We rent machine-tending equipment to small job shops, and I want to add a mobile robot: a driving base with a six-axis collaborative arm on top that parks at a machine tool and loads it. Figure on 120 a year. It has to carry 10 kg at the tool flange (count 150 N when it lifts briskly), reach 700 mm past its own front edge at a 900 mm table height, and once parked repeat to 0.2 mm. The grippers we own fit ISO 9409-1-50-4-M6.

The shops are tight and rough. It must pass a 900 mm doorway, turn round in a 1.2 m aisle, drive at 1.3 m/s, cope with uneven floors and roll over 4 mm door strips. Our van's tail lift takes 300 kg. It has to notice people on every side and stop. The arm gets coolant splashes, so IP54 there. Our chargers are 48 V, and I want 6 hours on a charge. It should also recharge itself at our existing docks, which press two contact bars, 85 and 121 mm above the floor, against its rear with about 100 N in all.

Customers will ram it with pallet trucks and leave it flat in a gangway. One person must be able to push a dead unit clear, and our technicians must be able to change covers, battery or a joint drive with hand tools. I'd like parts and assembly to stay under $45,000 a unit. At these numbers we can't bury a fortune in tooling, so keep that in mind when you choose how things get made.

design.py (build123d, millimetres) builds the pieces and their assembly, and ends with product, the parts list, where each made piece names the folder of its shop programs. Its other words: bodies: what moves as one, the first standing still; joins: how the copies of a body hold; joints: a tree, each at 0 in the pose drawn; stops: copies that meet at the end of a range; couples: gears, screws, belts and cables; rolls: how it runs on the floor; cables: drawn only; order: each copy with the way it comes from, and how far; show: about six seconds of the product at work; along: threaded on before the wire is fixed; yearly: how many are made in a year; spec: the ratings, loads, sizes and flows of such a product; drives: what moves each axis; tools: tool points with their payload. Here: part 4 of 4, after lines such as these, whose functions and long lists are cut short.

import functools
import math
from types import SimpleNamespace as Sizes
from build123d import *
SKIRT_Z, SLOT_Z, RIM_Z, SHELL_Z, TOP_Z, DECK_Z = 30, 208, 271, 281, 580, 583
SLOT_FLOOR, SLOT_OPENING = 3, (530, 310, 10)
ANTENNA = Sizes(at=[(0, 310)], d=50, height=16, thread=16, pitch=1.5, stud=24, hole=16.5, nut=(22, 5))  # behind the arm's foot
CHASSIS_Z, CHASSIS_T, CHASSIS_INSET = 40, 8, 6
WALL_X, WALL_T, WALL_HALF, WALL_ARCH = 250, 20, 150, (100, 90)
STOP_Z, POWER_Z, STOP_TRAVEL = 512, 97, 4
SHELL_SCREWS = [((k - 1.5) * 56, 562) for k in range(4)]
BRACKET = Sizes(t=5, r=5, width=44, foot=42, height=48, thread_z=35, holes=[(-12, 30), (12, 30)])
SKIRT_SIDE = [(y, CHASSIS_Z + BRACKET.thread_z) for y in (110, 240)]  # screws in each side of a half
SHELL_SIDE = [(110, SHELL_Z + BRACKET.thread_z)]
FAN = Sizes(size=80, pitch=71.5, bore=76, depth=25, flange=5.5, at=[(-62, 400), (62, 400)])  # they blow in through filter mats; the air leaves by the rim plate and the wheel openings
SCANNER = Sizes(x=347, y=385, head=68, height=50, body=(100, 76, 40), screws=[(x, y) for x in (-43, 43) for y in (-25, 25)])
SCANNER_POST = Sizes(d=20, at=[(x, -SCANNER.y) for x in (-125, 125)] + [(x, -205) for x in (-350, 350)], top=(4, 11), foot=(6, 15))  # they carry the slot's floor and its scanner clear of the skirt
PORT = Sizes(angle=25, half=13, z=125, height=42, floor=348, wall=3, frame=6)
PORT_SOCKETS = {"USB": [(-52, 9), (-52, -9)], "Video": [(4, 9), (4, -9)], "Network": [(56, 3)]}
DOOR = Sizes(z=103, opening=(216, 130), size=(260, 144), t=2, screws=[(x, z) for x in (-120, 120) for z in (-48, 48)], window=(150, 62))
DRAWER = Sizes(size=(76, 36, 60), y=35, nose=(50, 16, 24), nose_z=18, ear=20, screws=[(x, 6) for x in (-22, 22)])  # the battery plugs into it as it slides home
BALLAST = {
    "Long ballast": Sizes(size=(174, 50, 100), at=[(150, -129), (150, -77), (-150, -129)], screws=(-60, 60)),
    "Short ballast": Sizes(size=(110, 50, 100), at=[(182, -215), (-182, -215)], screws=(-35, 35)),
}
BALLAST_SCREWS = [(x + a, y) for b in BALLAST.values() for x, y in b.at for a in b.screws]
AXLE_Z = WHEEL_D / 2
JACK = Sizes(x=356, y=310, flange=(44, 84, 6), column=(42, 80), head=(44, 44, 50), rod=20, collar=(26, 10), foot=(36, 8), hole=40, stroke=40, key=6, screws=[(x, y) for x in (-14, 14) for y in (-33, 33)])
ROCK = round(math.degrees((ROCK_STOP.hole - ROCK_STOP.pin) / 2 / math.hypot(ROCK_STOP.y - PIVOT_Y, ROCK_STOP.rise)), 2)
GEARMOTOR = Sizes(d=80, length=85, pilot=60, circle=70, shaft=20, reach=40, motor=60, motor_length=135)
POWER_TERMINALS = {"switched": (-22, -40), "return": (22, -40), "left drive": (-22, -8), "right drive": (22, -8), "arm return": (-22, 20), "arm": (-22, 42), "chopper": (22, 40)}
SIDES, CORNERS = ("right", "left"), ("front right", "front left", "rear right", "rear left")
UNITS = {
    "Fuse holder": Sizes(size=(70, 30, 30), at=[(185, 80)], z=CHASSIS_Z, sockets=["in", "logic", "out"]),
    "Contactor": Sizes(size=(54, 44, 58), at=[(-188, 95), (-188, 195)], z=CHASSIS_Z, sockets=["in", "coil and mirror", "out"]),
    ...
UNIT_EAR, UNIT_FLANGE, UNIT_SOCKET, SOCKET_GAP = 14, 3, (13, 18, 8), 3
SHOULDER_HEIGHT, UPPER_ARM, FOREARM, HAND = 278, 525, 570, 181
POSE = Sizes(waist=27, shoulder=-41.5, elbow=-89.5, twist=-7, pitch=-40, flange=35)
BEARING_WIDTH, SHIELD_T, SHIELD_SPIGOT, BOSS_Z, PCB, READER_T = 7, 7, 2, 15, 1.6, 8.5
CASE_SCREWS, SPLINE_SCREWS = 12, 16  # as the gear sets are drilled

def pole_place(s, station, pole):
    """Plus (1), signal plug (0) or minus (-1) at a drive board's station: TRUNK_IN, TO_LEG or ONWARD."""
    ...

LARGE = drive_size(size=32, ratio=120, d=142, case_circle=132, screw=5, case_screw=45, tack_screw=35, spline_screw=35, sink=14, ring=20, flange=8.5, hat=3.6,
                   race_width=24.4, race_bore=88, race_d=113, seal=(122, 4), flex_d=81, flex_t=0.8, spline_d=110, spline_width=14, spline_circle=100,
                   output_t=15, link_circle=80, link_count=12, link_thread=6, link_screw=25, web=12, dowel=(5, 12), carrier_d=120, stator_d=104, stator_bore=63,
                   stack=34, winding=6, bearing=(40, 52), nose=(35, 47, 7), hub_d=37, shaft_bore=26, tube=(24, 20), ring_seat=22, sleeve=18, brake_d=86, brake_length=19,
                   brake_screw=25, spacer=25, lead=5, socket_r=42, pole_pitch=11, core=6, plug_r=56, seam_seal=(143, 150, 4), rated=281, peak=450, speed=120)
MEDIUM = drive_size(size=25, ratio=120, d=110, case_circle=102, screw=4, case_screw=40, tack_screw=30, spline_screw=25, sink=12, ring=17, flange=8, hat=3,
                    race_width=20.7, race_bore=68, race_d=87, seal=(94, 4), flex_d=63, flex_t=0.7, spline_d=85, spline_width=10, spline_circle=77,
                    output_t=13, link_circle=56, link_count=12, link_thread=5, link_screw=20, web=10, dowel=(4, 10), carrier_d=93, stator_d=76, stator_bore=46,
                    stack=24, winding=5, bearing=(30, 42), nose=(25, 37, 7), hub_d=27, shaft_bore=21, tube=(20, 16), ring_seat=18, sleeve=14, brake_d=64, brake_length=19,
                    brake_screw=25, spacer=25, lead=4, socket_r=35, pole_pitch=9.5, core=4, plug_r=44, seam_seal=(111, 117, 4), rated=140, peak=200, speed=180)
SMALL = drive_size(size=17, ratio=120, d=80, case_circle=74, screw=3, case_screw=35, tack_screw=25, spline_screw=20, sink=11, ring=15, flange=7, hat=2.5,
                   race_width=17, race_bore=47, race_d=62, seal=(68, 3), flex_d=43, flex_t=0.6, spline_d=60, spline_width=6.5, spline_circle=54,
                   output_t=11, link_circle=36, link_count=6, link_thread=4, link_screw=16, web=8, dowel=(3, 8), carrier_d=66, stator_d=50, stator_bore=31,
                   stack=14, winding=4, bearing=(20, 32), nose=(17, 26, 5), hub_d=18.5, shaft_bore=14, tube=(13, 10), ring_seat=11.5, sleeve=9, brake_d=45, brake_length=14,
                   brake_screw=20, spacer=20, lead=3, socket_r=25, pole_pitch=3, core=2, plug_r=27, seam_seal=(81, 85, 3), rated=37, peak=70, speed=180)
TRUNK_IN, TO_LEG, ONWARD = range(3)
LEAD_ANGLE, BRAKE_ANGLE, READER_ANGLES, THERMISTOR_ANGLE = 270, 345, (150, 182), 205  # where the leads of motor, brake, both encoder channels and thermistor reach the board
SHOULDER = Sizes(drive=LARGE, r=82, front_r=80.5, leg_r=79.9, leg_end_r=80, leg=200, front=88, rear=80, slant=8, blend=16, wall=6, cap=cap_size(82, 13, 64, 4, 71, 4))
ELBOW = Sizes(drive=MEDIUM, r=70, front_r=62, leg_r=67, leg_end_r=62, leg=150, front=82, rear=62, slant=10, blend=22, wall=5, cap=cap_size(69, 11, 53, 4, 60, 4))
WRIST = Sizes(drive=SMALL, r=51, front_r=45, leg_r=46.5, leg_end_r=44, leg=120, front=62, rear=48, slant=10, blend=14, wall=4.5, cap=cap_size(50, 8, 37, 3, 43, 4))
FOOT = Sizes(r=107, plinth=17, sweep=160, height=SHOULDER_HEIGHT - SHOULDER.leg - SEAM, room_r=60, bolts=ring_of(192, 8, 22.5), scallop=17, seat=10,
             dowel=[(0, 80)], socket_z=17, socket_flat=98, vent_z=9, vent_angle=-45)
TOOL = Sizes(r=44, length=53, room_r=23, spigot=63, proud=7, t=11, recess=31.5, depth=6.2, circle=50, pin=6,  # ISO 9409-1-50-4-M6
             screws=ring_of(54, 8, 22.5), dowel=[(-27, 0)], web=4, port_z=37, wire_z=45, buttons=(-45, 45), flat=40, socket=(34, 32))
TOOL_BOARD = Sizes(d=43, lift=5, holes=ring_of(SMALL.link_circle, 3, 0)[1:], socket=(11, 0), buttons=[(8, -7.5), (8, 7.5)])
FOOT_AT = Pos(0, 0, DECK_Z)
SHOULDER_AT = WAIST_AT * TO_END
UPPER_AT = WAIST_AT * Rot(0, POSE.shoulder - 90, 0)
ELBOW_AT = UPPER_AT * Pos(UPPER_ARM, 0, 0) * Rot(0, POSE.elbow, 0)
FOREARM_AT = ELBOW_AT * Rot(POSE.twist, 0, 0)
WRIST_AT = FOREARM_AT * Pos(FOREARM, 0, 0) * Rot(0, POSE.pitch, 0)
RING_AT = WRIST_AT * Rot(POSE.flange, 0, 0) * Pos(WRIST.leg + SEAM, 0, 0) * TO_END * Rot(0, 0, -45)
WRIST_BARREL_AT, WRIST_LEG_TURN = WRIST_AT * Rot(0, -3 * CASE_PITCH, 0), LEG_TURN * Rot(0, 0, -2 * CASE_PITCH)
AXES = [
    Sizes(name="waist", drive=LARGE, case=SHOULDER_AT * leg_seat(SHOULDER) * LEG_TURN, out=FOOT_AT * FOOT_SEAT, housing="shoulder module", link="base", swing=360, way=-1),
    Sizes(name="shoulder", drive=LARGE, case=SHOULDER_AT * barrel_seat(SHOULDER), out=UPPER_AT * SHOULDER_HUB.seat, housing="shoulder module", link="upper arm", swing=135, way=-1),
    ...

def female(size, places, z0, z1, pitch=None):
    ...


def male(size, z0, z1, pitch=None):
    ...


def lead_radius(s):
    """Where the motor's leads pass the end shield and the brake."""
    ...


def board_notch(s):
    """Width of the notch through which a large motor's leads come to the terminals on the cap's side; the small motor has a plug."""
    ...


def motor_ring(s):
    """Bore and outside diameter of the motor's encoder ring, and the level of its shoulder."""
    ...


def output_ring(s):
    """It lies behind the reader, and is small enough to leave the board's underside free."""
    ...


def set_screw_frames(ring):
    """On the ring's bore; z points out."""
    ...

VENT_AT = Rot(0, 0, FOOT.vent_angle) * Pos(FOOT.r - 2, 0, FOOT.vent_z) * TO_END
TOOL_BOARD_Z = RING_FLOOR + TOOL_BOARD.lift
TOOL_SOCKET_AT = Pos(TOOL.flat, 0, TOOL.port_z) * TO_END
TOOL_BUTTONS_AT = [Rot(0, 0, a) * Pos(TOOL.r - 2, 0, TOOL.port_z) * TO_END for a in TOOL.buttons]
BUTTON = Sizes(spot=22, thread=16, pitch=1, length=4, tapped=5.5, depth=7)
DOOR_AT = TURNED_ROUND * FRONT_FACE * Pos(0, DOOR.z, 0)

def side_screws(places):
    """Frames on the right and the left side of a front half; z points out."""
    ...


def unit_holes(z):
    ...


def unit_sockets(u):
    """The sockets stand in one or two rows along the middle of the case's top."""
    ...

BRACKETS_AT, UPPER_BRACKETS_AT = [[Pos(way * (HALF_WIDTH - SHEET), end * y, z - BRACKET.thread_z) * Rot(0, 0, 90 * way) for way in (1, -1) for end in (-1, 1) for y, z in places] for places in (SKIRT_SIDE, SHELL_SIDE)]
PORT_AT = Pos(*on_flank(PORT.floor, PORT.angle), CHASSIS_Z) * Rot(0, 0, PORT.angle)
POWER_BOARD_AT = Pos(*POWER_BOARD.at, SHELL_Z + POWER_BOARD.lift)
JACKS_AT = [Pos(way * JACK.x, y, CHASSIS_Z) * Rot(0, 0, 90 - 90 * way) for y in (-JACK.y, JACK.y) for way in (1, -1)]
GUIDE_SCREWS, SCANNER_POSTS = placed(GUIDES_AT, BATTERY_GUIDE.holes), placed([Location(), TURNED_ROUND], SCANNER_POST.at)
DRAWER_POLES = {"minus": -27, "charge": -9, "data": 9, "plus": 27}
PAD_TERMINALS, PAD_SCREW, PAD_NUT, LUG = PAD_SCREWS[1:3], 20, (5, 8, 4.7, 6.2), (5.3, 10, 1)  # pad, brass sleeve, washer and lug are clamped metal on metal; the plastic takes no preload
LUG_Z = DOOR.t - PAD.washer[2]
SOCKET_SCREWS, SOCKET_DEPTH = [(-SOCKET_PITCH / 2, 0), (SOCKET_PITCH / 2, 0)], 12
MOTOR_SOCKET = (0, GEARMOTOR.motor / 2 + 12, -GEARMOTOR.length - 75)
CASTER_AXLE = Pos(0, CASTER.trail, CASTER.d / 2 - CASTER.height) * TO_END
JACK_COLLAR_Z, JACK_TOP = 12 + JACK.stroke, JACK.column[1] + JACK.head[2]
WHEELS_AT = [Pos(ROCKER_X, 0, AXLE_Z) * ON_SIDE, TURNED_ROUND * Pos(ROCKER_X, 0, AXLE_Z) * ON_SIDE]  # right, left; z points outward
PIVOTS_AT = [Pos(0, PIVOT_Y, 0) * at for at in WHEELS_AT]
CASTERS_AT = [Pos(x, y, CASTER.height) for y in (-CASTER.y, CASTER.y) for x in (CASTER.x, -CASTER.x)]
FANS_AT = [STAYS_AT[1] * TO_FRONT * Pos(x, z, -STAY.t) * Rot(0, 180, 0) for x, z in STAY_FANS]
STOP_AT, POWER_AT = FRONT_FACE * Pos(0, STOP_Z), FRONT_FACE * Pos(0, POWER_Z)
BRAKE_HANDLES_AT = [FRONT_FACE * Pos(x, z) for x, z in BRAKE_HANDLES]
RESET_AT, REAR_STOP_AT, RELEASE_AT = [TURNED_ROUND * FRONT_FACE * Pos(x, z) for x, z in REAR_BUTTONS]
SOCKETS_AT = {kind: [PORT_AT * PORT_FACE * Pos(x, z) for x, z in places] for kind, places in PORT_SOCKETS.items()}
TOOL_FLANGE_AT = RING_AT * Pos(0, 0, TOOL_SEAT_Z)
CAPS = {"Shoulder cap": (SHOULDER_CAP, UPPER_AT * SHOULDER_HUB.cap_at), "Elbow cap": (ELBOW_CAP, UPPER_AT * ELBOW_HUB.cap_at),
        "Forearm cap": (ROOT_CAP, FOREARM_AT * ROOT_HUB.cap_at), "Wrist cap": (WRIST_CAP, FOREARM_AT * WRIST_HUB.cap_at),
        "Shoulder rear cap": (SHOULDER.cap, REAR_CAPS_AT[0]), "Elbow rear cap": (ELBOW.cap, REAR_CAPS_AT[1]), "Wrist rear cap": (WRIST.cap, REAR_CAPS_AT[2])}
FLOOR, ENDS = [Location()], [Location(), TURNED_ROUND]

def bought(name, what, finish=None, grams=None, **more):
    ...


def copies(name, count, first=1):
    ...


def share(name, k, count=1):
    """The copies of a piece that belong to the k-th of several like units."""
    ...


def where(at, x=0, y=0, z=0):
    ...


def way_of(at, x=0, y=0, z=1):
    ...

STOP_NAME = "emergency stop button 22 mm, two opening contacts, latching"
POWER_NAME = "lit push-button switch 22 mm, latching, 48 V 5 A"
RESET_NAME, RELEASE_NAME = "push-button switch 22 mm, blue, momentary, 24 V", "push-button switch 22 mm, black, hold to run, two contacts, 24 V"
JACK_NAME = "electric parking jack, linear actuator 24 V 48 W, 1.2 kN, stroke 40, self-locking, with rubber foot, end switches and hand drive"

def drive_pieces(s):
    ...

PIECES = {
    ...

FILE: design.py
    **bought("Battery", "lithium iron phosphate battery 48 V 30 Ah with protection, thermistor, isolator, drawer socket and handle", "#24405e paint", 15000),
    **bought("Battery connector", "floating drawer plug 48 V 100 A with charge and signal pins", "black plastic", 180), **bought("Precharge resistor", "aluminium-housed resistor 47 ohm 50 W", "aluminium", 35),
    **bought("Cable lug", "ring terminal M5", "copper"), **bought("Rim trim", "self-adhesive edge trim", "black plastic", material="PVC"), **bought("Deck grommet", "cable grommet 60", "black plastic", material="PVC"),
    **bought("Tool board spacer", "round spacer 3.2x6x5", "brass"), **bought("Pad sleeve", "round spacer 5.3x10x6", "brass"), **bought("Pad washer", "washer 5.3x15x1.2", "brass"),
    **bought("Jack", JACK_NAME, "aluminium", 1050), **bought("Jack foot", JACK_NAME, "black plastic", 220),
    **bought("Deck gasket", "self-adhesive closed-cell EPDM foam tape 10x3", "black rubber", material="foam"), **bought("Filter mat", "filter mat G3, 76x5", "white plastic", 2, material="felt"),
    **bought("Trunk grip", "slit cable bush 9x2.6x8", "black rubber", material="rubber NBR"),
    **bought("Antenna", "WLAN puck antenna 2.4 and 5 GHz, with gasket, M16 stud and coaxial lead", "#a8a8a8 plastic", 60, threads=male(ANTENNA.thread, 0, -ANTENNA.stud, ANTENNA.pitch)),
    **bought("Antenna nut", "panel nut M16x1.5", "zinc steel", threads=female(ANTENNA.thread, [(0, 0)], 0, ANTENNA.nut[1], ANTENNA.pitch)),
    **bought("Fuse holder", "fuse holder with bolt-down fuse 58 V 80 A and a 15 A branch", "black plastic", 120), **bought("Contactor", "DC contactor 48 V 100 A with mirror contact, coil 24 V with suppressor", "black plastic", 420),
    **bought("Arm fuse", "fuse holder with bolt-down fuse 58 V 60 A", "black plastic", 70), **bought("Precharge relay", "relay 48 V 6 A with mirror contact, coil 24 V with suppressor", "black plastic", 60),
    **bought("Charge relay", "two-pole charge relay 60 V 30 A with 20 A fuse and charger detection", "black plastic", 220),
    **bought("Safe relay", "two-channel safety relay 48 V 6 A with mirror contacts, coils 24 V", "yellow plastic", 200),
    **bought("Buffer", "DC buffer 48 V 15 A, 2 Ah, with protection, thermistor, remote input and two regulated outputs fused at 2 A", "dark grey paint", 1300),
    **bought("Jack driver", "driver for four actuators 24 V 2 A, with current sensing and safe torque off", "black paint", 250),
    **bought("Wheel driver", "servo driver 48 V 12 A, 36 A peak, with 24 V logic supply, brake output and safe torque off", "black paint", 450), **bought("Brake chopper", "brake chopper 56 V with 200 W resistor", "aluminium", 450),
    **bought("Arm controller", "motion controller 24 V with real-time bus", "dark grey paint", 4200), **bought("Computer", "fanless navigation computer 24 V 40 W with inertial sensor", "aluminium", 1900),
    **bought("Safety controller", "safety controller 24 V, PL e, with safety bus", "yellow plastic", 550), **bought("Radio", "WLAN client 12 V 5 W", "dark grey paint", 300),
    **bought("Converter 24 V", "DC converter 48 V to 24 V 480 W with fused outputs", "aluminium", 800), **bought("Converter 12 V", "DC converter 24 V to 12 V 60 W", "aluminium", 280),
    **bought("Power board spacer", "hexagon spacer M3 x 10, male and female", "brass", threads=male(3, 0, -6) + female(3, [(0, 0)], 10, 2)),
    **{k: v for kind in PORT_SOCKETS for k, v in bought(f"{kind} socket", f"panel-mount {kind} socket with lead", "black plastic", 15, threads=female(3, SOCKET_SCREWS, -PORT.wall, -PORT.wall - 7)).items()},
    **bought("Scanner", "safety laser scanner 24 V 4 W, 270 degrees, with Ethernet range data", "#33282a plastic", 600, threads=female(4, SCANNER.screws, 0, -10)),
    **bought("Fan", "fan 80x80x25, 24 V 2 W, with finger guard", "black plastic", 80),
    **bought("Power switch", POWER_NAME, "#e2c4c4 plastic", 30, threads=male(22, 0, -14, 1)), **bought("Power button", POWER_NAME, "#dd7f80 plastic", 5),
    **bought("Stop switch", STOP_NAME, "#b5101e plastic", 35, threads=male(22, 0, -14, 1)), **bought("Stop knob", STOP_NAME, "#e8112d plastic", 10),
    **bought("Reset switch", RESET_NAME, "nickel", 30, threads=male(22, 0, -14, 1)), **bought("Reset button", RESET_NAME, "#2660b0 plastic", 5),
    **bought("Release switch", RELEASE_NAME, "nickel", 30, threads=male(22, 0, -14, 1)), **bought("Release button", RELEASE_NAME, "black plastic", 5),
    **bought("Button nut", "panel nut M22x1", "zinc steel", threads=female(22, [(0, 0)], 0, 4, 1)),
    **bought("Brake handle", "locking pull handle M22x1 with Bowden cable", "black plastic", 60, threads=male(22, 0, -14, 1)),
    **bought("Pendant socket", "circular socket M20 with cap, 24 V", "nickel", 110, threads=male(20, 0, -9, 1.5)), **bought("Vent plug", "pressure vent plug M8", "black plastic", 2, threads=male(8, 0, -7)),
    **bought("Tool socket", "flange socket, 8 poles, 24 V 1 A, with cap", "#4b4f52 plastic", 35), **bought("Teach button", "sealed surface push button with M16x1 stud and lead, 24 V", "#55595c plastic", 8, threads=male(BUTTON.thread, 0, -BUTTON.length, BUTTON.pitch)),
    **drive_pieces(LARGE), **drive_pieces(MEDIUM), **drive_pieces(SMALL),
}

# ================================================================ bodies, joints and joins
UP, DOWN, ACROSS, AHEAD = [0, 0, 1], [0, 0, -1], [1, 0, 0], [0, -1, 0]
BODIES = {
    "base": ["Chassis plate-1"],
    "shoulder module": ["Shoulder housing-1"], "upper arm": ["Upper arm-1"], "elbow module": ["Elbow housing-1"], "forearm": ["Forearm-1"], "wrist module": ["Wrist housing-1"],
    "hand": ["End ring-1", "Tool flange-1", "Tool socket-1", "Tool board-1", "Tool flange dowel-1", "Trunk grip-1", *copies("Tool flange screw", len(TOOL.screws)),
             *copies("Tool socket screw", 4), *copies("Teach button", 2), *copies("Tool board spacer", 2), *copies("Tool board screw", 2)],
    "stop knob": ["Stop knob-1"], "rear stop knob": ["Stop knob-2"],
}
LINK_PIECES = {"base": "Foot-1", "upper arm": "Upper arm-1", "forearm": "Forearm-1", "hand": "End ring-1"}
JOINTS, JOINS, COUPLES, DRIVES, STOPS = [], [], [], [], []
CAP_COPIES, cap_screw_count = {}, {3: 0, 4: 0}
for (name, (cap, at)), body in zip(CAPS.items(), ("upper arm", "upper arm", "forearm", "forearm", "shoulder module", "elbow module", "wrist module")):
    CAP_COPIES[name] = copies(f"Cap screw M{cap.screw}", len(cap.holes), cap_screw_count[cap.screw] + 1)
    cap_screw_count[cap.screw] += len(cap.holes)
    BODIES[body] += [f"{name}-1", f"{name} seal-1", *CAP_COPIES[name]]


def of(axis, name, count=1):
    """The copies of a drive's piece in one axis."""
    return share(f"{name} {axis.drive.size}", AXES.index(axis) % 2, count)


def one(axis, name):
    return of(axis, name)[0]


def link_screw_copies(axis):
    return copies("Ring screw", SMALL.link_count) if axis.link == "hand" else of(axis, "Link screw", axis.drive.link_count)

# The ranges are those of the arm by itself. On this deck the upper arm meets the shell some 115 degrees from upright; the controller keeps it clear.
for a in AXES:
    s, rotor = a.drive, f"{a.name} rotor"
    BODIES[a.housing] += [one(a, n) for n in ("Stator carrier", "Stator", "End shield", "Brake", "Encoder reader", "Flexspline", "Output bearing outer", "Shaft seal", "Output seal", "Drive board", "Lead sleeve")]
    BODIES[a.housing] += [c for n, count in (("Motor bearing outer", 2), ("Spacer", 4), ("Board screw", 4), ("Brake screw", 3), ("Gear screw", 2), ("Drive screw", CASE_SCREWS)) for c in of(a, n, count)]
    BODIES[a.link] += [one(a, n) for n in ("Output bearing inner", "Circular spline", "Output flange", "Hollow shaft", "Output encoder", "Nose seal", "Seam seal", "Link dowel", "Cable sleeve")]
    BODIES[a.link] += of(a, "Spline screw", SPLINE_SCREWS) + link_screw_copies(a) + of(a, "Encoder set screw", 4)[2:]
    BODIES[rotor] = [one(a, n) for n in ("Rotor shaft", "Rotor", "Wave generator", "Brake hub", "Brake disc", "Motor encoder")] + of(a, "Motor bearing inner", 2) + of(a, "Encoder set screw", 4)[:2]
    housing_turns = a.name in ("waist", "elbow", "pitch")
    axis, posed = way_of(a.case, z=a.way), getattr(POSE, a.name)
    JOINTS += [{"name": a.name, "type": "hinge", "on": a.link if housing_turns else a.housing, "moves": a.housing if housing_turns else a.link, "at": where(a.case, z=s.z_race), "axis": axis, "range": [-a.swing - posed, a.swing - posed]},
               {"name": rotor, "type": "hinge", "on": a.housing, "moves": rotor, "at": where(a.case), "axis": axis}]
    # The flexspline is held and the circular spline turns: one more than the catalogue's ratio, and the same way round.
    COUPLES += [{"follows": rotor, "drive": a.name, "ratio": (s.ratio + 1) * (-1 if housing_turns else 1), "between": [one(a, "Wave generator"), one(a, "Flexspline" if housing_turns else "Circular spline")], "unit": True}]
    DRIVES += [{"joint": a.name, "by": [one(a, "Stator"), one(a, "Rotor")], "rated": s.rated, "peak": s.peak, "speed": s.speed, "brake": True}]
    JOINS += [[one(a, first), one(a, second), how] for first, second, how in (
        ("Stator", "Stator carrier", "glue"), ("Rotor", "Rotor shaft", "glue"), ("Wave generator", "Rotor shaft", "press"), ("Brake hub", "Rotor shaft", "press"),
        ("Hollow shaft", "Output flange", "glue"), ("Nose seal", "Output flange", "press"), ("Cable sleeve", "Hollow shaft", "glue"), ("Lead sleeve", "End shield", "glue"), ("End shield", "Stator carrier", "press"),
        ("Shaft seal", "Stator carrier", "press"), ("Output seal", "Output bearing outer", "press"), ("Link dowel", "Output flange", "press"))]
    JOINS += [[one(a, "Seam seal"), LINK_PIECES[a.link], "press"]]
    JOINS += [[ring, one(a, "Rotor shaft"), "press"] for ring in of(a, "Motor bearing inner", 2)]
    JOINS += [[ring, one(a, seat), "press"] for ring, seat in zip(of(a, "Motor bearing outer", 2), ("Stator carrier", "End shield"))]

for k, side in enumerate(SIDES):
    rocker, wheel = f"{side} rocker", f"{side} wheel"
    BODIES[rocker] = [f"{n}-{k + 1}" for n in ("Rocker", "Rocker bush", "Caster pad", "Wheel gearmotor", "Caster plate")] + share("Caster pad screw", k, 2) + share("Gearmotor screw", k, 4) + share("Caster screw", k, 4)
    BODIES[wheel] = [f"{n}-{k + 1}" for n in ("Gearmotor shaft", "Wheel key", "Drive wheel", "Wheel washer", "Wheel lock washer", "Wheel screw")]
    JOINTS += [{"name": rocker, "type": "hinge", "on": "base", "moves": rocker, "at": where(PIVOTS_AT[k]), "axis": ACROSS, "range": [-ROCK, ROCK], "holds_by": "load"},  # the floor under its two wheels sets it
               {"name": wheel, "type": "hinge", "on": rocker, "moves": wheel, "at": where(WHEELS_AT[k]), "axis": ACROSS}]
    STOPS += [{"joint": rocker, "at": end, "between": [f"Rocker-{k + 1}", f"Stop pin-{k + 1}"]} for end in (-ROCK, ROCK)]
    DRIVES += [{"joint": wheel, "by": [f"Wheel gearmotor-{k + 1}", f"Gearmotor shaft-{k + 1}"], "rated": 18, "peak": 54, "speed": 1150, "brake": True}]
    JOINS += [[f"Rocker bush-{k + 1}", f"Rocker-{k + 1}", "press"], [f"Stop pin-{k + 1}", f"Side wall-{k + 1}", "press"]]

for k, corner in enumerate(CORNERS):
    swivel, roller = f"{corner} swivel", f"{corner} caster"
    BODIES[swivel], BODIES[roller] = [f"Caster fork-{k + 1}"], [f"Caster wheels-{k + 1}"]
    JOINTS += [{"name": swivel, "type": "hinge", "on": f"{SIDES[k]} rocker" if k < 2 else "base", "moves": swivel, "at": where(CASTERS_AT[k], z=-11), "axis": UP},
               {"name": roller, "type": "hinge", "on": swivel, "moves": roller, "at": where(CASTERS_AT[k] * CASTER_AXLE), "axis": ACROSS}]

for k, corner in enumerate(CORNERS):
    jack, pair = f"{corner} jack", [f"Jack-{k + 1}", f"Jack foot-{k + 1}"]
    BODIES[jack] = pair[1:]
    JOINTS += [{"name": jack, "type": "slide", "on": "base", "moves": jack, "at": where(JACKS_AT[k]), "axis": DOWN, "range": [0, JACK.stroke]}]
    DRIVES += [{"joint": jack, "by": pair, "rated": 1200, "peak": 2000, "speed": 10}]

JOINTS += [{"name": f"{end}stop button", "type": "slide", "on": "base", "moves": f"{end}stop knob", "at": where(at), "axis": way_of(at, z=-1), "range": [0, STOP_TRAVEL], "holds_by": [f"Stop knob-{n}", f"Stop switch-{n}"]}
           for n, end, at in ((1, "", STOP_AT), (2, "rear ", REAR_STOP_AT))]
# Each half of the slot and of the shell is one weldment: TIG along the corner, ground flush
JOINS += [[first, second, "weld"] for first, second in (("Neck wall-1", "Slot floor-1"), ("Neck wall-2", "Slot floor-2"), ("Shell front-1", "Shell top-1"), ("Shell rear-1", "Shell top-2"))]
JOINS += [[nut, "Skirt rear-1", "press"] for nut in copies("Door nut", 4)] + [["Foot dowel-1", "Deck-1", "press"], ["Tool flange dowel-1", "End ring-1", "press"]]
JOINS += [["Rim trim-1", "Rim plate-1", "glue"], ["Deck grommet-1", "Deck-1", "glue"], ["Deck gasket-1", "Deck-1", "glue"], ["Trunk grip-1", "Cable sleeve 17-2", "press"]]


# ================================================================ order of assembly
def put(names, way=None, travel=60):
    return {"put": [names] if isinstance(names, str) else names, **({"from": way, "travel": travel} if way else {})}


def group(name, *steps):
    return {"group": name, "steps": list(steps)}


def set_screw_steps(a, ring, screws):
    return [put(screw, way_of(a.case * at), 50) for screw, at in zip(screws, set_screw_frames(ring))]


def drive_steps(a):
    """The brake's hub is pressed on while the rotor shaft's nose is bare and stands on the press's table; the wave generator, while its tail does. Neither force passes a ball."""
    screws = of(a, "Encoder set screw", 4)
    front, rear = way_of(a.case), way_of(a.case, z=-1)
    inner, outer = of(a, "Motor bearing inner", 2), of(a, "Motor bearing outer", 2)
    return [
        group(f"{a.name} rotor", put(one(a, "Rotor shaft")), put(one(a, "Rotor"), rear, 100), put([inner[1], outer[1]], rear)),
        group(f"{a.name} output", put(one(a, "Output flange")), put(one(a, "Nose seal"), rear, 30), put(one(a, "Hollow shaft"), rear, 30), put(one(a, "Cable sleeve"), front, 190), put(one(a, "Link dowel"), front, 20)),
        group(f"{a.name} drive", put(one(a, "Stator carrier")), put([inner[0], outer[0]], rear, 70), put(one(a, "Stator"), rear, 70), put(f"@{a.name} rotor", rear, 130),
              put(one(a, "End shield"), rear), put(one(a, "Lead sleeve"), rear), put([one(a, "Brake"), one(a, "Brake disc"), one(a, "Brake hub")], rear), put(of(a, "Brake screw", 3), rear),
              put(of(a, "Spacer", 4), rear), put(one(a, "Shaft seal"), front, 70), put(one(a, "Flexspline"), front, 70),
              put([one(a, "Output bearing outer"), one(a, "Output bearing inner")], front, 70), put(one(a, "Output seal"), front), put(of(a, "Gear screw", 2), front, 80),
              put(one(a, "Circular spline"), front), put(one(a, "Wave generator"), front),
              put(f"@{a.name} output", front, 190), put(of(a, "Spline screw", SPLINE_SCREWS), front),
              put(one(a, "Motor encoder"), rear), *set_screw_steps(a, motor_ring(a.drive), screws[:2]), put(one(a, "Encoder reader"), rear),
              put(one(a, "Output encoder"), rear), *set_screw_steps(a, output_ring(a.drive), screws[2:]), put(one(a, "Drive board"), rear), put(of(a, "Board screw", 4), rear)),
    ]


def module_steps(name, housing, axes):
    return group(name, put(housing), *[step for a in axes for step in (put(f"@{a.name} drive", way_of(a.case), 150), put(of(a, "Drive screw", CASE_SCREWS), way_of(a.case), 90))])


def seam_seal(a):
    return put(one(a, "Seam seal"), way_of(a.case, z=-1), 20)


def link_screws(a):
    return put(link_screw_copies(a), way_of(a.case), 110)


def cap_steps(name):
    out = way_of(CAPS[name][1])
    return [group(name, put(f"{name}-1"), {"put": [f"{name} seal-1"], "from": way_of(CAPS[name][1], z=-1), "travel": 12}), put(f"@{name}", out, 30), put(CAP_COPIES[name], out, 25)]


def rocker_steps(k):
    out, into, n = way_of(WHEELS_AT[k]), way_of(WHEELS_AT[k], z=-1), k + 1
    return [group(f"{SIDES[k]} gearmotor", put([f"Wheel gearmotor-{n}", f"Gearmotor shaft-{n}"]), put(f"Wheel key-{n}", UP)),
            group(f"{SIDES[k]} rocker", put(f"Rocker-{n}"), put(f"Rocker bush-{n}", into), put(f"Caster pad-{n}", DOWN), put(share("Caster pad screw", k, 2), DOWN), *caster_steps(k),
                  put(f"@{SIDES[k]} gearmotor", into), put(share("Gearmotor screw", k, 4), out)), put(f"@{SIDES[k]} rocker", UP, 200)]


def wheel_steps(k):
    return [put(f"{name}-{k + 1}", way_of(WHEELS_AT[k]), 130) for name in ("Drive wheel", "Wheel washer", "Wheel lock washer", "Wheel screw")]


def side_screw_steps(name, places):
    frames = [end * side for end in ENDS for side in side_screws(places)]
    return [put([f"{name}-{k + 1}" for k, at in enumerate(frames) if at.position.X * out[0] > 0], out, 20) for out in (ACROSS, LEFT)]


def slot_steps(k, end):
    """A half of the slot, with its scanner, comes down on its posts."""
    return [group(f"{end} slot", put(f"Slot floor-{k + 1}"), put(f"Neck wall-{k + 1}", UP, 80), put(f"Scanner-{k + 1}", DOWN, 70), put(share("Scanner screw", k, 4), UP, 70)),
            put(f"@{end} slot", UP, 120), put(share("Slot floor screw", k, len(SCANNER_POST.at)), UP, 70)]


def side_scanner_steps(k, out):
    """It comes in under the slot's floor, and rises through it."""
    return [{"put": [f"Scanner-{k + 1}"], "path": [[0, 0, -SLOT_FLOOR - SCANNER.height - 3], [100 * v for v in out]]}, put(share("Scanner screw", k, 4), UP, 70)]


def skirt_steps(wall, out, *fittings):
    """A half of the skirt slides on from its end."""
    return [group(wall, put(f"{wall}-1"), *fittings), put(f"@{wall}", out, 480)]


def shell_steps(k, wall, out, *fittings):
    return [group(wall, put(f"Shell top-{k + 1}"), put(f"{wall}-1", out), *fittings), put(f"@{wall}", out, 480), put(share("Shell screw", k, len(SHELL_SCREWS)), out, 20)]


def caster_steps(k):
    return [put([f"Caster plate-{k + 1}", f"Caster fork-{k + 1}", f"Caster wheels-{k + 1}"], DOWN, 110), put(share("Caster screw", k, 4), DOWN, 110)]


def unit_copies(z):
    return [c for name, u in UNITS.items() if u.z == z for c in copies(name, len(u.at))]


BEHIND, LEFT = [0, 1, 0], [-1, 0, 0]
waist, shoulder, elbow, twist, pitch, flange = AXES
LOWER, UPPER, BRACKET_SCREWS = len(BRACKETS_AT), len(UPPER_BRACKETS_AT), len(BRACKET.holes)
# Wheels, covers and battery go on last, so each of them comes off again with the arm in place.
ORDER = [
    put("Chassis plate-1"), *rocker_steps(0), *rocker_steps(1),
    put(copies("Side wall", 2), UP, 200), put(copies("Wall screw", 8), DOWN, 28), put("Pivot shaft-1", ACROSS, 760), put(copies("Shaft set screw", 2), AHEAD, 30),
    put("Shaft collar-1", ACROSS, 100), put("Shaft collar-2", LEFT, 100), put(copies("Collar set screw", 2), UP), put("Stop pin-1", ACROSS, 100), put("Stop pin-2", LEFT, 100),
    *[step for k in (2, 3) for step in (group(f"{CORNERS[k]} bridge", put(f"Caster bridge-{k - 1}"), *caster_steps(k)), put(f"@{CORNERS[k]} bridge", UP, 150))], put(copies("Bridge screw", 8), UP, 100),
    put([c for name, b in BALLAST.items() for c in copies(name, len(b.at))], UP, 250), put(copies("Ballast screw", len(BALLAST_SCREWS)), DOWN, 28),
    put(unit_copies(CHASSIS_Z), UP, 250), put(copies("Base unit screw", len(unit_holes(CHASSIS_Z))), UP, 250),
    *[put([f"Jack-{n}", f"Jack foot-{n}"], UP, 250) for n in range(1, len(JACKS_AT) + 1)], put(copies("Jack screw", len(JACKS_AT) * len(JACK.screws)), UP, 250),
    put(copies("Battery guide", 2), UP, 250), put(copies("Guide screw", len(GUIDE_SCREWS)), UP, 250),
    put(["Battery strap-1", "Battery connector-1"], UP, 250), put(copies("Strap screw", 2) + copies("Connector screw", 2), UP, 250),
    group("socket panel", put("Socket panel-1"), put([c for kind, places in PORT_SOCKETS.items() for c in copies(f"{kind} socket", len(places))], way_of(PORT_AT, y=1, z=0), 30), put(copies("Socket screw", 10), way_of(PORT_AT, y=-1, z=0), 40)),
    put("@socket panel", UP, 150), put(copies("Panel screw", 2), UP, 150), put(copies("Cover bracket", LOWER), UP), put(copies("Bracket screw", BRACKET_SCREWS * LOWER), UP),
    put(copies("Scanner post", len(SCANNER_POSTS)), UP, 250), put(copies("Scanner post screw", len(SCANNER_POSTS)), DOWN, 25), *slot_steps(0, "front"), *slot_steps(1, "rear"),
    *side_scanner_steps(2, ACROSS), *side_scanner_steps(3, LEFT),
    put("Rim plate-1", UP), put(copies("Rim screw", 2), UP), put("Rim trim-1", UP), put(copies("Post stud", 4), UP), put(copies("Post", 4), UP),
    put(unit_copies(SHELL_Z), UP, 320), put(copies("Cabinet unit screw", len(unit_holes(SHELL_Z))), UP, 320),
    put(copies("Power board spacer", 4), UP), put("Power board-1", UP, 320), put(copies("Power board screw", 4), UP),
    put(copies("Cover bracket", UPPER, LOWER + 1), UP), put(copies("Bracket screw", BRACKET_SCREWS * UPPER, BRACKET_SCREWS * LOWER + 1), UP),
    put(copies("Shell stay", 2), UP), put(copies("Stay screw", 6), UP, 320), put(copies("Fan", 2), AHEAD, 40), put(copies("Fan screw", 8), AHEAD, 40),
    group("deck", put("Deck-1"), put(["Foot dowel-1", "Deck grommet-1", "Deck gasket-1", "Antenna-1"], UP), put("Antenna nut-1", DOWN)), put("@deck", UP), put(copies("Deck screw", 4), UP),
    *[step for a in AXES for step in drive_steps(a)],
    module_steps("shoulder module", "Shoulder housing-1", (shoulder, waist)), module_steps("elbow module", "Elbow housing-1", (elbow, twist)), module_steps("wrist module", "Wrist housing-1", (pitch, flange)),
    group("column", put("Foot-1"), put("Pendant socket-1", ACROSS), put("Vent plug-1", way_of(VENT_AT)), seam_seal(waist), put("@shoulder module", UP, 80), link_screws(waist)),
    put("@column", UP), *[{"put": [f"Foot screw-{k + 1}"], "path": [[0, 0, 60], [x, y, 0]]} for k, (x, y) in enumerate(FOOT.bolts)],
    group("upper arm", put("Upper arm-1"), seam_seal(shoulder), seam_seal(elbow)), group("forearm", put("Forearm-1"), seam_seal(twist), seam_seal(pitch)),
    put("@upper arm", way_of(shoulder.case), 80), link_screws(shoulder), put("@elbow module", way_of(elbow.case, z=-1), 80), link_screws(elbow),
    put("@forearm", way_of(twist.case), 80), link_screws(twist), put("@wrist module", way_of(pitch.case, z=-1), 80), link_screws(pitch),
    group("end ring", put("End ring-1"), seam_seal(flange), put("Tool socket-1", way_of(RING_AT * TOOL_SOCKET_AT)), put(copies("Tool socket screw", 4), way_of(RING_AT * TOOL_SOCKET_AT)),
          *[put(f"Teach button-{k + 1}", way_of(RING_AT * at)) for k, at in enumerate(TOOL_BUTTONS_AT)]),
    put("@end ring", way_of(RING_AT)), link_screws(flange),
    *[put(names, way_of(RING_AT)) for names in ("Trunk grip-1", copies("Tool board spacer", 2), "Tool board-1", copies("Tool board screw", 2), "Tool flange dowel-1", "Tool flange-1", copies("Tool flange screw", len(TOOL.screws)))],
    *[step for name in CAPS for step in cap_steps(name)],
    *wheel_steps(0), *wheel_steps(1),
    *skirt_steps("Skirt front", AHEAD, put(["Power switch-1", "Power button-1"], AHEAD), put("Button nut-1", BEHIND, 40),
                 put(copies("Brake handle", 2), AHEAD), put(copies("Button nut", 2, 6), BEHIND, 40)),
    *skirt_steps("Skirt rear", BEHIND, put(copies("Door nut", 4), AHEAD, 20)), *side_screw_steps("Skirt screw", SKIRT_SIDE),
    *shell_steps(0, "Shell front", AHEAD, put(["Stop switch-1", "Stop knob-1"], AHEAD), put("Button nut-2", BEHIND)),
    put(copies("Filter mat", 2), BEHIND, 20),
    *shell_steps(1, "Shell rear", BEHIND, *[put(pair, BEHIND) for pair in (["Stop switch-2", "Stop knob-2"], ["Reset switch-1", "Reset button-1"], ["Release switch-1", "Release button-1"])], put(copies("Button nut", 3, 3), AHEAD)),
    *side_screw_steps("Shell side screw", SHELL_SIDE),
    put("Battery-1", BEHIND, 420), *[{"put": [screw], "path": [[0, 0, 30], [0, 80, 0]]} for screw in copies("Battery screw", 2)],
    group("door", put("Battery door-1"), put("Pad insulator-1", BEHIND), put(copies("Insulator screw", 4), BEHIND), put(copies("Insulator nut", 4), AHEAD),
          put(copies("Charging pad", 2), BEHIND), put(copies("Pad screw", 4), BEHIND), put(copies("Pad sleeve", 4), AHEAD), put(copies("Pad washer", 4), AHEAD),
          put(copies("Pad nut", 2) + copies("Cable lug", 2), AHEAD), put(copies("Lug nut", 2), AHEAD)),
    put("@door", BEHIND), put(copies("Door screw", 4), BEHIND, 20),
]

# ================================================================ cables
# Rail       Source                                        Volts  Amps            Feeds
# battery    pack, through the 80 A fuse                    48    80              contactor 1, then contactor 2; the 15 A branch feeds the buffer
# drives     contactor 2, through the power board           48    2 x 25, 10, 60  wheel drivers and brake chopper by its blade fuses, the arm's bridges by the arm fuse
# LOGIC      buffer, switched on by the power button        48     2              the arm's controllers, monitors and encoders, and the tool; no stop cuts it
# SAFE_A     buffer, through the safe relay's channel A     48     2              the arm's gate drivers and brake coils, behind a cut-off switch on each drive board
# SAFE_B     buffer, through the safe relay's channel B     48     0.01           holds those switches closed, while each board's monitor allows it
# control    converter, from the buffer                     24    20              computer, safety controller, scanners, coils, fans, arm controller, pendant, wheel brakes, jacks
# tool       the tool board's converter, from LOGIC         24     1              tool socket alone; it limits its current and has a self-resetting fuse
# radio      converter from the control rail                12     5              radio
# charge     rear pads, through the charge relay's fuse     55    15              battery; both pads are dead until the relay finds the charger's voltage on them
#
# Trunk length         Fuse ahead of it         Power cores  Ends                                          Amps that the controller allows: steady; for a second
# base to shoulder     60 A, the arm fuse       10 mm2       ring lugs on terminals of 85 A                58; 73
# shoulder to elbow    30 A, on drive board 32   4 mm2       ring lugs on terminals of 85 and 50 A         27; 36
# elbow to wrist       10 A, on drive board 25   1 mm2       ring lugs; a plug with two contacts a pole     6; 12
# wrist to tool board   1 A, on drive board 17  none         plugs of 1 A                                   0.6; 0.75 of LOGIC
# Each length is loose PTFE cores, which take a joint's twist as a bundle: plus, minus, and seven of 0.25 mm2 for LOGIC, SAFE_A, SAFE_B, the motion bus and the safety bus.
# It is threaded lugs first; the signal plugs are under 12 across their corners and pass the sleeves of 18 and 14. The wrist's end passes as bare contacts, which then snap into their plug.
# It ends on the barrel board of a module, which feeds the leg's board and the next module. The tool board closes the bus, reads the teach buttons and serves the tool socket.
# Each arm motor (peaks of 30, 19 and 9 A), its thermistor, its brake and each of its two encoders reach the drive board behind it by five short leads.
# Each wheel's motor (12 A, 36 A peak), brake and encoder reach its driver by one hybrid cable, and so do each jack's motor (2 A) and end switches.
# Each scanner sends its fields to the safety controller and its ranges to the computer.
#
# Each joint is watched on two channels, as category 3 asks. Its controller reads the motor's encoder and reports on the motion bus. Its monitor, with a supply and a clock
# of its own, reads the output's encoder and the currents, and reports on the safety bus, straight to the safety controller. The two compare notes, and either stops the joint.
# A scanner's field gives a ramped stop with the drives live; both channels then watch the standstill, as they watch speed and force at work.
# A stop button, or a limit overstepped, gives the same ramp; then the safety controller drops both contactors, the safe relay and the drivers' torque.
# Without either SAFE core no bridge can switch and no brake stays lifted, whatever a motor feeds back. Each board reads both cores back, and each start tries them in turn.
# The reset button starts again only if all mirror contacts have closed: contactor 1, the precharge relay for a second, then contactor 2.
# Held, the release button draws the jacks up and gives both SAFE cores and the wheel brakes' supply with the contactors open, from the buffer if the pack is flat:
# the base can be pushed, and the teach buttons ease one arm brake at a time against its shorted motor. With no power at all, a key winds the jacks up through the skirt,
# and two handles in its front free the wheel brakes. Each start turns the wheels' motors against their brakes, which finds a handle left out.
#
# Both poles, the charge path and the pack's data pass through the one nose of the drawer plug, whose pins are not drawn
# Each cable is drawn as one round line, without its cores, plugs, lugs, ties, service loops and the spare turn in each joint
def cable(d, finish, *points):
    """A cable through (body, place) corners, each rounded to a radius of 4 d, or less where its legs are short."""
    spots = [Vector(p) for body, p in points]
    ways = [(b - a).normalized() for a, b in zip(spots, spots[1:])]
    half = [0] + [math.tan(math.radians(a.get_angle(b)) / 2) for a, b in zip(ways, ways[1:])] + [0]
    room = [(b - a).length / (half[k] + half[k + 1] + 1e-9) for k, (a, b) in enumerate(zip(spots, spots[1:]))]
    through = []
    for k, (body, p) in enumerate(points):
        before, after = max(k - 1, 0), min(k, len(ways) - 1)
        back = half[k] * min(4 * d, room[before], room[after])
        for spot, way in ((spots[k] - ways[before] * back, ways[before]), (spots[k] + ways[after] * back, ways[after])):
            if not through or (Vector(through[-1][1]) - spot).length > 0.5:
                through.append([body, [round(v, 2) for v in spot], [round(v, 4) for v in way]])
    return {"d": d, "finish": finish, "through": through}


def on(body, at, *places):
    return [(body, where(at, *p)) for p in places]


def fixed(*places):
    return [("base", p) for p in places]


def plug(name, socket, copy=0):
    u = UNITS[name]
    x, y = unit_sockets(u)[socket]
    return u.at[copy][0] + x, u.at[copy][1] + y, u.z + u.size[2] + UNIT_SOCKET[2]


def drawer(name):
    return DRAWER_POLES[name], DRAWER.y, CHASSIS_Z + DRAWER.size[2]


def terminal(name):
    return where(POWER_BOARD_AT, *POWER_TERMINALS[name], PCB)


def beside(place, x=0, y=0):
    """A second lead on the same terminal."""
    return place[0] + x, place[1] + y, place[2]


def leave(a, z):
    return fixed(a, (*a[:2], z))


def reach(z, b, *past):
    """Across at the height z, past these places, and down into a socket."""
    return fixed(*[(*p, z) for p in past], (*b[:2], z), b)


def over(a, z, b, *past):
    return leave(a, z) + reach(z, b, *past)


def rising(z, riser, top, b, *past):
    """From the height z in the base up through the rim plate's opening, across the cabinet and down into a socket."""
    return fixed((*riser, z), (*riser, top)) + reach(top, b, *past)


def up_to(a, z, riser, top, b, *past):
    return leave(a, z) + rising(z, riser, top, b, *past)


def from_button(at, length, z, b, *past):
    return on("base", at, (0, 0, -length), (0, 0, -70)) + reach(z, b, *past)


def board_level(m):
    """y of the parts side of a module's barrel board."""
    return m.drive.sink - m.front - m.drive.z_board + PCB


def off_board(body, at, m, station, pole, y):
    """From a terminal of a module's barrel board out to the level y."""
    x, z = pole_place(m.drive, station, pole)
    return on(body, at, (x, board_level(m), z), (x, y, z))


def trunk(s, way):
    """Plus, signal cores and minus side by side; way gives the corners for a pole and its step aside."""
    return [cable(s.core if pole else SIGNAL_D, colour, *way(pole, -pole * (s.core + SIGNAL_D + 0.3) / 2)) for pole, colour in ((1, RED), (0, GREY), (-1, BLACK))]


def up_the_waist(start, level, pole, z, aside=0):
    """From the cabinet to the shoulder's barrel board; with aside, it runs so far beside the trunk."""
    (x, end), bend, y = pole_place(LARGE, TRUNK_IN, pole), 76 + aside, 58 + aside
    return [*leave(start, level), *on("base", FOOT_AT * Rot(0, 0, POSE.waist), (z, aside, level - DECK_Z), (z, aside, 20)),
            *on("shoulder module", SHOULDER_AT, (bend, aside, z), (bend, y, z), (x - aside, y, end), (x - aside, board_level(SHOULDER), end))]


def to_shoulder(pole, z):
    return up_the_waist({1: plug("Arm fuse", "out"), 0: plug("Arm controller", "trunk"), -1: terminal("arm return")}[pole], 530 - 10 * pole, pole, z)


def to_elbow(pole, z):
    return [*off_board("shoulder module", SHOULDER_AT, SHOULDER, ONWARD, pole, 46), *on("shoulder module", SHOULDER_AT, (0, 46, z)),
            *on("upper arm", UPPER_AT, (0, -168, -z), (120, -168, -z), (420, -149, -z), (UPPER_ARM, -149, -z)),
            *on("elbow module", ELBOW_AT, (0, 32, z)), *off_board("elbow module", ELBOW_AT, ELBOW, TRUNK_IN, pole, 32)[::-1]]


def to_wrist(pole, z):
    return [*off_board("elbow module", ELBOW_AT, ELBOW, ONWARD, pole, 44), *on("elbow module", ELBOW_AT, (48, 44, z), (48, 0, z)),
            *on("forearm", FOREARM_AT, (211, 0, z), (211, -80, z), (300, -107, z), (420, -120, z), (FOREARM, -117, z)),
            *on("wrist module", WRIST_AT, (0, 27 - z, z)), *off_board("wrist module", WRIST_BARREL_AT, WRIST, TRUNK_IN, pole, 27 - z)[::-1]]


def leg_feed(leg, at, m, y):
    s = m.drive
    return trunk(s, lambda pole, z: off_board(leg.housing, at, m, TO_LEG, pole, y - (s.core + 1) * pole) + on(leg.housing, leg.case, (*pole_place(s, TO_LEG, pole), s.z_board - PCB)))


def drive_leads(a):
    """The thermistor's pair runs in the motor's lead, and leaves it beside the brake. Beyond the board's notch a large motor's three cores fan out to their terminals"""
    s, r = a.drive, lead_radius(a.drive)
    start, end = min(r, s.stator_d / 2 - s.lead), s.z_board - (PCB if board_notch(s) else 0)
    toward = lambda angle, *places: on(a.housing, a.case * Rot(0, 0, angle), *places)
    branch = (r, 0, s.z_shield - 7)
    return [cable(s.lead, ORANGE, *toward(LEAD_ANGLE, (start, 0, s.z_rear + 3), (r, 0, s.z_shield + 3), branch, (s.plug_r, 0, s.z_board + 6), (s.plug_r, 0, end))),
            cable(1, GREY, *toward(LEAD_ANGLE, branch, (r, -s.lead, s.z_hub - 4)), *toward(THERMISTOR_ANGLE, (s.signal_r, 0, s.z_hub - 4), (s.signal_r, 0, s.z_board))),
            cable(2, BLACK, *toward(BRAKE_ANGLE, (s.brake_d / 2 - 3, 0, s.z_hub + 0.5), (s.signal_r, 0, s.z_board))),
            *[cable(1, colour, *toward(angle, (s.reader_r, 0, s.z_reader - 1), (s.signal_r, 0, s.z_reader - 1), (s.signal_r, 0, s.z_board))) for colour, angle in zip((GREY, YELLOW), READER_ANGLES)]]


def from_flank(way, y, z):
    """From a side scanner through the side wall's slot."""
    return fixed((way * (SCANNER.x - SCANNER.body[1] / 2), y, z), (way * (WALL_X - WALL_T), y, z))


RED, BLACK, GREY, ORANGE, YELLOW = (f"{colour} rubber" for colour in ("red", "black", "grey", "orange", "yellow"))
SIGNAL_D, PANEL_SOCKETS = 3.4, sum(SOCKETS_AT.values(), [])
PAD_BACK, LUG_EDGE = LUG_Z - LUG[2] / 2, LUG[1] / 2
safety, computer, converter, buffer, arm_controller = (functools.partial(plug, name) for name in ("Safety controller", "Computer", "Converter 24 V", "Buffer", "Arm controller"))
CABLES = [
    # battery and drives
    cable(8, RED, *over(drawer("plus"), 176, plug("Fuse holder", "in"))),
    cable(8, RED, *over(plug("Fuse holder", "out"), 240, plug("Contactor", "in"), (150, 125), (-120, 125))),
    cable(8, RED, *over(plug("Contactor", "out"), 160, plug("Contactor", "in", 1))),
    cable(8, RED, *up_to(plug("Contactor", "out", 1), 198, (116, -36), 352, terminal("switched"))),
    cable(8, BLACK, *up_to(drawer("minus"), 222, (100, -62), 384, terminal("return"), (176, -62))),
    cable(2.5, RED, *over(beside(plug("Contactor", "out"), y=-7), 134, plug("Precharge relay", "in"))),
    cable(2.5, RED, *over(plug("Precharge relay", "out"), 128, plug("Precharge resistor", "in"), (-220, 95))),
    cable(2.5, RED, *over(plug("Precharge resistor", "out"), 128, beside(plug("Contactor", "out", 1), y=-7))),
    cable(7, RED, *up_to(plug("Wheel driver", "power"), 150, (135, 8), 370, terminal("right drive"))),
    cable(7, RED, *up_to(plug("Wheel driver", "power", 1), 166, (100, -8), 345, terminal("left drive"))),
    cable(5, RED, *up_to(plug("Brake chopper", "power"), 136, (70, 28), 360, terminal("chopper"))),
    cable(6, RED, *over(terminal("arm"), 350, plug("Arm fuse", "in"))),
    # the wheel brakes' Bowden cables, from the handles to the front of each motor
    *[cable(5, BLACK, *on("base", at, (0, 0, -30), (0, 0, -50)), *fixed((way * 15, -320, 95), (way * 15, -200, 95), (way * 55, -150, 95), (way * 55, -80, 95)),
            *on(f"{side} rocker", wheel, (-way * GEARMOTOR.motor / 2, 20, -215))) for side, way, at, wheel in zip(SIDES, (1, -1), BRAKE_HANDLES_AT, WHEELS_AT)],
    *[cable(8, ORANGE, *leave(plug("Wheel driver", "motor", k), 158), *on(f"{side} rocker", at, (0, 158 - AXLE_Z, MOTOR_SOCKET[2]), MOTOR_SOCKET)) for k, (side, at) in enumerate(zip(SIDES, WHEELS_AT))],
    *[cable(4, ORANGE, *over(where(at, z=JACK_TOP), z, plug("Jack driver", corner), *past))
      for corner, at, z, past in zip(CORNERS, JACKS_AT, (190, 188, 190, 192), ([(222, -180)], [(-222, -180)], [], []))],
    # charge
    *[cable(5, colour, *on("base", DOOR_AT, (x + way * LUG_EDGE, z, PAD_BACK - 2), (x + way * 30, z, PAD_BACK - 20), (x + way * 30, 184 - DOOR.z, PAD_BACK - 20)), *reach(184, plug("Charge relay", f"pad {sign}")))
      for colour, sign, (x, z), way in zip((BLACK, RED), ("minus", "plus"), PAD_TERMINALS, (1, -1))],
    *[cable(4, colour, *over(plug("Charge relay", f"pack {sign}"), 128, beside(drawer("charge"), x))) for colour, sign, x in ((BLACK, "minus", -4), (RED, "plus", 4))],
    # control supplies
    cable(4, RED, *up_to(plug("Fuse holder", "logic"), 252, (-100, 70), 420, buffer("plus"))),
    cable(4, BLACK, *over(beside(drawer("minus"), y=-10), 414, buffer("minus"))),
    cable(3, GREY, *on("base", POWER_AT, (0, 0, -30), (0, 0, -50)), *fixed((-20, -330, 145), (-125, -250, 177)), *rising(177, (-125, -50), 426, buffer("remote"))),
    cable(5, RED, *over(buffer("converter"), 392, converter("in"))),
    cable(3, RED, *over(buffer("logic"), 432, arm_controller("logic"))),
    cable(3, RED, *over(buffer("safe"), 384, plug("Safe relay", "in"), (-280, -30))),
    *[cable(3, RED, *over(plug("Safe relay", f"out {channel}"), z, arm_controller(f"safe {channel}"))) for channel, z in (("A", 438), ("B", 426))],
    cable(4, RED, *over(converter("safety"), 400, safety("24 V"), (-282, 115), (-282, -115))),
    cable(4, RED, *over(converter("computer"), 468, computer("24 V"), (-215, 140))),
    cable(4, RED, *over(converter("arm"), 410, arm_controller("24 V"), (-200, 256))),
    cable(4, RED, *over(converter("radio"), 476, plug("Converter 12 V", "in"))),
    cable(3, RED, *over(plug("Converter 12 V", "out"), 350, plug("Radio", "12 V"))),
    *[cable(4, RED, *up_to(plug("Wheel driver", "24 V", k), 172, (x, -50), 444 + 6 * k, converter(f"{side} wheel"), (-200, 150))) for k, (side, x) in enumerate(zip(SIDES, (30, -70)))],
    cable(4, RED, *up_to(plug("Jack driver", "24 V"), 180, (110, 85), 456, converter("jacks"))),
    *[cable(1.6, colour, *leave(beside(converter(f"fan {k + 1}"), aside), FAN.at[k][1] + aside + 8 * k), *on("base", at, (0, aside, 70), (0, aside, FAN.depth)))
      for k, at in enumerate(FANS_AT) for colour, aside in ((RED, -1.5), (BLACK, 1.5))],
    # safety
    cable(4, YELLOW, *from_button(STOP_AT, 34, STOP_Z, safety("front stop"))),
    cable(4, YELLOW, *from_button(REAR_STOP_AT, 34, STOP_Z, safety("rear stop"))),
    cable(3, YELLOW, *from_button(RESET_AT, 30, 522, safety("reset"), (-210, -115))),
    cable(3, YELLOW, *from_button(RELEASE_AT, 30, 502, safety("release"))),
    *[cable(5, YELLOW, *fixed((-12, way * (SCANNER.y - SCANNER.body[1] / 2), z)), *rising(z, (-12, way * 60), top, safety(f"{end} scanner"), (-215, -280))) for end, way, z, top in (("front", -1, 190, 436), ("rear", 1, 199, 462))],
    *[cable(5, YELLOW, *from_flank(way, -22, z), *rising(z, (way * 125, -22), top, safety(f"{side} scanner"))) for side, way, z, top in (("right", 1, 198, 448), ("left", -1, 198, 430))],
    cable(3, YELLOW, *up_the_waist(safety("joints"), 550, 0, 0, aside=4)),  # the safety bus; it joins the trunk's signal cores in their plug
    *[cable(3, YELLOW, *up_to(plug("Contactor", "coil and mirror", k), 188, (-135, 20 + 40 * k), 396 + 6 * k, safety(f"contactor {k + 1}"))) for k in (0, 1)],
    cable(3, YELLOW, *up_to(plug("Precharge relay", "coil and mirror"), 188, (-135, -75), 390, safety("precharge"))),
    cable(3, YELLOW, *over(plug("Safe relay", "coil and mirror"), 406, safety("safe relay"), (-198, -150))),
    *[cable(4, YELLOW, *up_to(plug("Wheel driver", "safety", k), 178, (x, -78), 412 + 6 * k, safety(f"{side} wheel"))) for k, (side, x) in enumerate(zip(SIDES, (50, -34)))],
    cable(3, YELLOW, *up_to(plug("Jack driver", "safety"), 170, (130, 60), 482, safety("jacks"))),
    cable(4, YELLOW, *over(safety("arm"), 492, arm_controller("safety"))),
    # data
    *[cable(5, GREY, *fixed((12, way * (SCANNER.y - SCANNER.body[1] / 2), z)), *rising(z, (12, way * 60), top, computer(f"{end} scanner"))) for end, way, z, top in (("front", -1, 190, 378), ("rear", 1, 199, 440))],
    *[cable(5, GREY, *from_flank(way, 0, z), *rising(z, (way * 115, 0), top, computer(f"{side} scanner"))) for side, way, z, top in (("right", 1, 198, 416), ("left", -1, 198, 400))],
    cable(4, GREY, *over(safety("computer"), 384, computer("safety"), (-130, -275))),
    *[cable(4, GREY, *up_to(plug("Wheel driver", "computer", k), 142, (x, -88), 400, computer(f"{side} wheel"))) for k, (side, x) in enumerate(zip(SIDES, (24, -56)))],
    cable(3, GREY, *up_to(plug("Jack driver", "computer"), 198, (90, 70), 424, computer("jacks"))),
    cable(3, GREY, *up_to(plug("Charge relay", "computer"), 160, (0, -85), 372, computer("charge"))),
    cable(4, GREY, *over(drawer("data"), 430, computer("battery"))),

    *[cable(3.5, GREY, *on("base", at, (0, 0, -PORT.wall - SOCKET_DEPTH), (0, 0, -PORT.wall - SOCKET_DEPTH - 15)), *fixed((*where(at, 6 * (k % 2), 0, -PORT.wall - SOCKET_DEPTH - 15)[:2], 178 + 5 * k)),
            *rising(178 + 5 * k, (66 + 16 * k, -88), 380 + 5 * k, computer(f"panel {k}"))) for k, at in enumerate(PANEL_SOCKETS)],
    cable(4, GREY, *over(plug("Radio", "computer"), 366, computer("radio"))),
    cable(3, BLACK, *over((*ANTENNA.at[0], DECK_Z - ANTENNA.stud), 504, plug("Radio", "antenna"))),
    cable(4, GREY, *over(computer("arm"), 488, arm_controller("computer"))),
    cable(4, GREY, *leave(arm_controller("pendant"), 498), *fixed((18, 0, 498)), *on("base", FOOT_AT, (18, 0, 7), (44, 0, 7), (68, 0, FOOT.socket_z), (FOOT.socket_flat - 9, 0, FOOT.socket_z))),
    # arm
    *trunk(LARGE, to_shoulder), *trunk(MEDIUM, to_elbow), *trunk(SMALL, to_wrist),
    cable(2.8, GREY, *off_board("wrist module", WRIST_BARREL_AT, WRIST, ONWARD, 0, 22), *on("wrist module", WRIST_AT, (37, 22, -SMALL.socket_r), (37, 0, 0)), *on("hand", RING_AT, (0, 0, TOOL_BOARD_Z))),
    cable(2.8, GREY, *on("hand", RING_AT, (TOOL_BOARD.socket[0] + 3, 0, TOOL.wire_z), (TOOL.flat, 0, TOOL.wire_z))),
    *[cable(1, colour, *on("hand", RING_AT * Rot(0, 0, a), (TOOL.r - 2 - BUTTON.length, aside, TOOL.port_z), (TOOL.room_r, aside, TOOL.port_z + 1)), *on("hand", RING_AT, (x + aside, 1.7 * y, TOOL_BOARD_Z - 1)))
      for a, (x, y) in zip(TOOL.buttons, TOOL_BOARD.buttons) for colour, aside in ((RED, 0.55), (BLACK, -0.55))],
    *leg_feed(waist, SHOULDER_AT, SHOULDER, 46), *leg_feed(twist, ELBOW_AT, ELBOW, 30), *leg_feed(flange, WRIST_BARREL_AT, WRIST, 41),
    *[lead for a in AXES for lead in drive_leads(a)],
]

product = {
    "name": "Mobile manipulator: differential-drive base with a six-axis collaborative arm",
    "yearly": 120,
    "pieces": PIECES,
    "bodies": BODIES,
    "joins": JOINS,
    "joints": JOINTS,
    "stops": STOPS,
    "couples": COUPLES,
    "drives": DRIVES,
    "tools": [{"on": "Tool flange-1", "at": where(TOOL_FLANGE_AT, z=TOOL.t), "payload_kg": 10}],
    "rolls": {"along": AHEAD, "wheels": [[f"{side} wheel", f"Drive wheel-{k + 1}"] for k, side in enumerate(SIDES)] + [[f"{corner} caster", f"Caster wheels-{k + 1}"] for k, corner in enumerate(CORNERS)]},
    "cables": CABLES,
    "order": ORDER,
    "show": [
        {"move": {"shoulder": 50, "elbow": -25, "pitch": -25, "twist": 7}, "seconds": 1},
        {"move": {"roll": 600}, "seconds": 1.2},
        {"move": {f"{corner} jack": SKIRT_Z for corner in CORNERS}, "seconds": 0.6},
        {"move": {"waist": 63, "shoulder": -12, "elbow": 10, "pitch": -7, "flange": 90}, "seconds": 1.2},
        {"move": {"shoulder": 25, "elbow": 0, "pitch": -34}, "seconds": 0.8},
        {"move": {"waist": -117, "twist": 97, "pitch": -50, "flange": -90}, "seconds": 1.5},
        {"move": {"shoulder": -5, "elbow": 25, "twist": -93, "flange": 280}, "seconds": 1.2},
    ],
    "spec": {"grams": 270000, "volts": 48, "run_hours": 6,
             "loads": [{"on": "Tool flange-1", "newtons": 150, "way": DOWN, "at": where(TOOL_FLANGE_AT, z=TOOL.t)}]},  # the payload, lifted at half a g
}
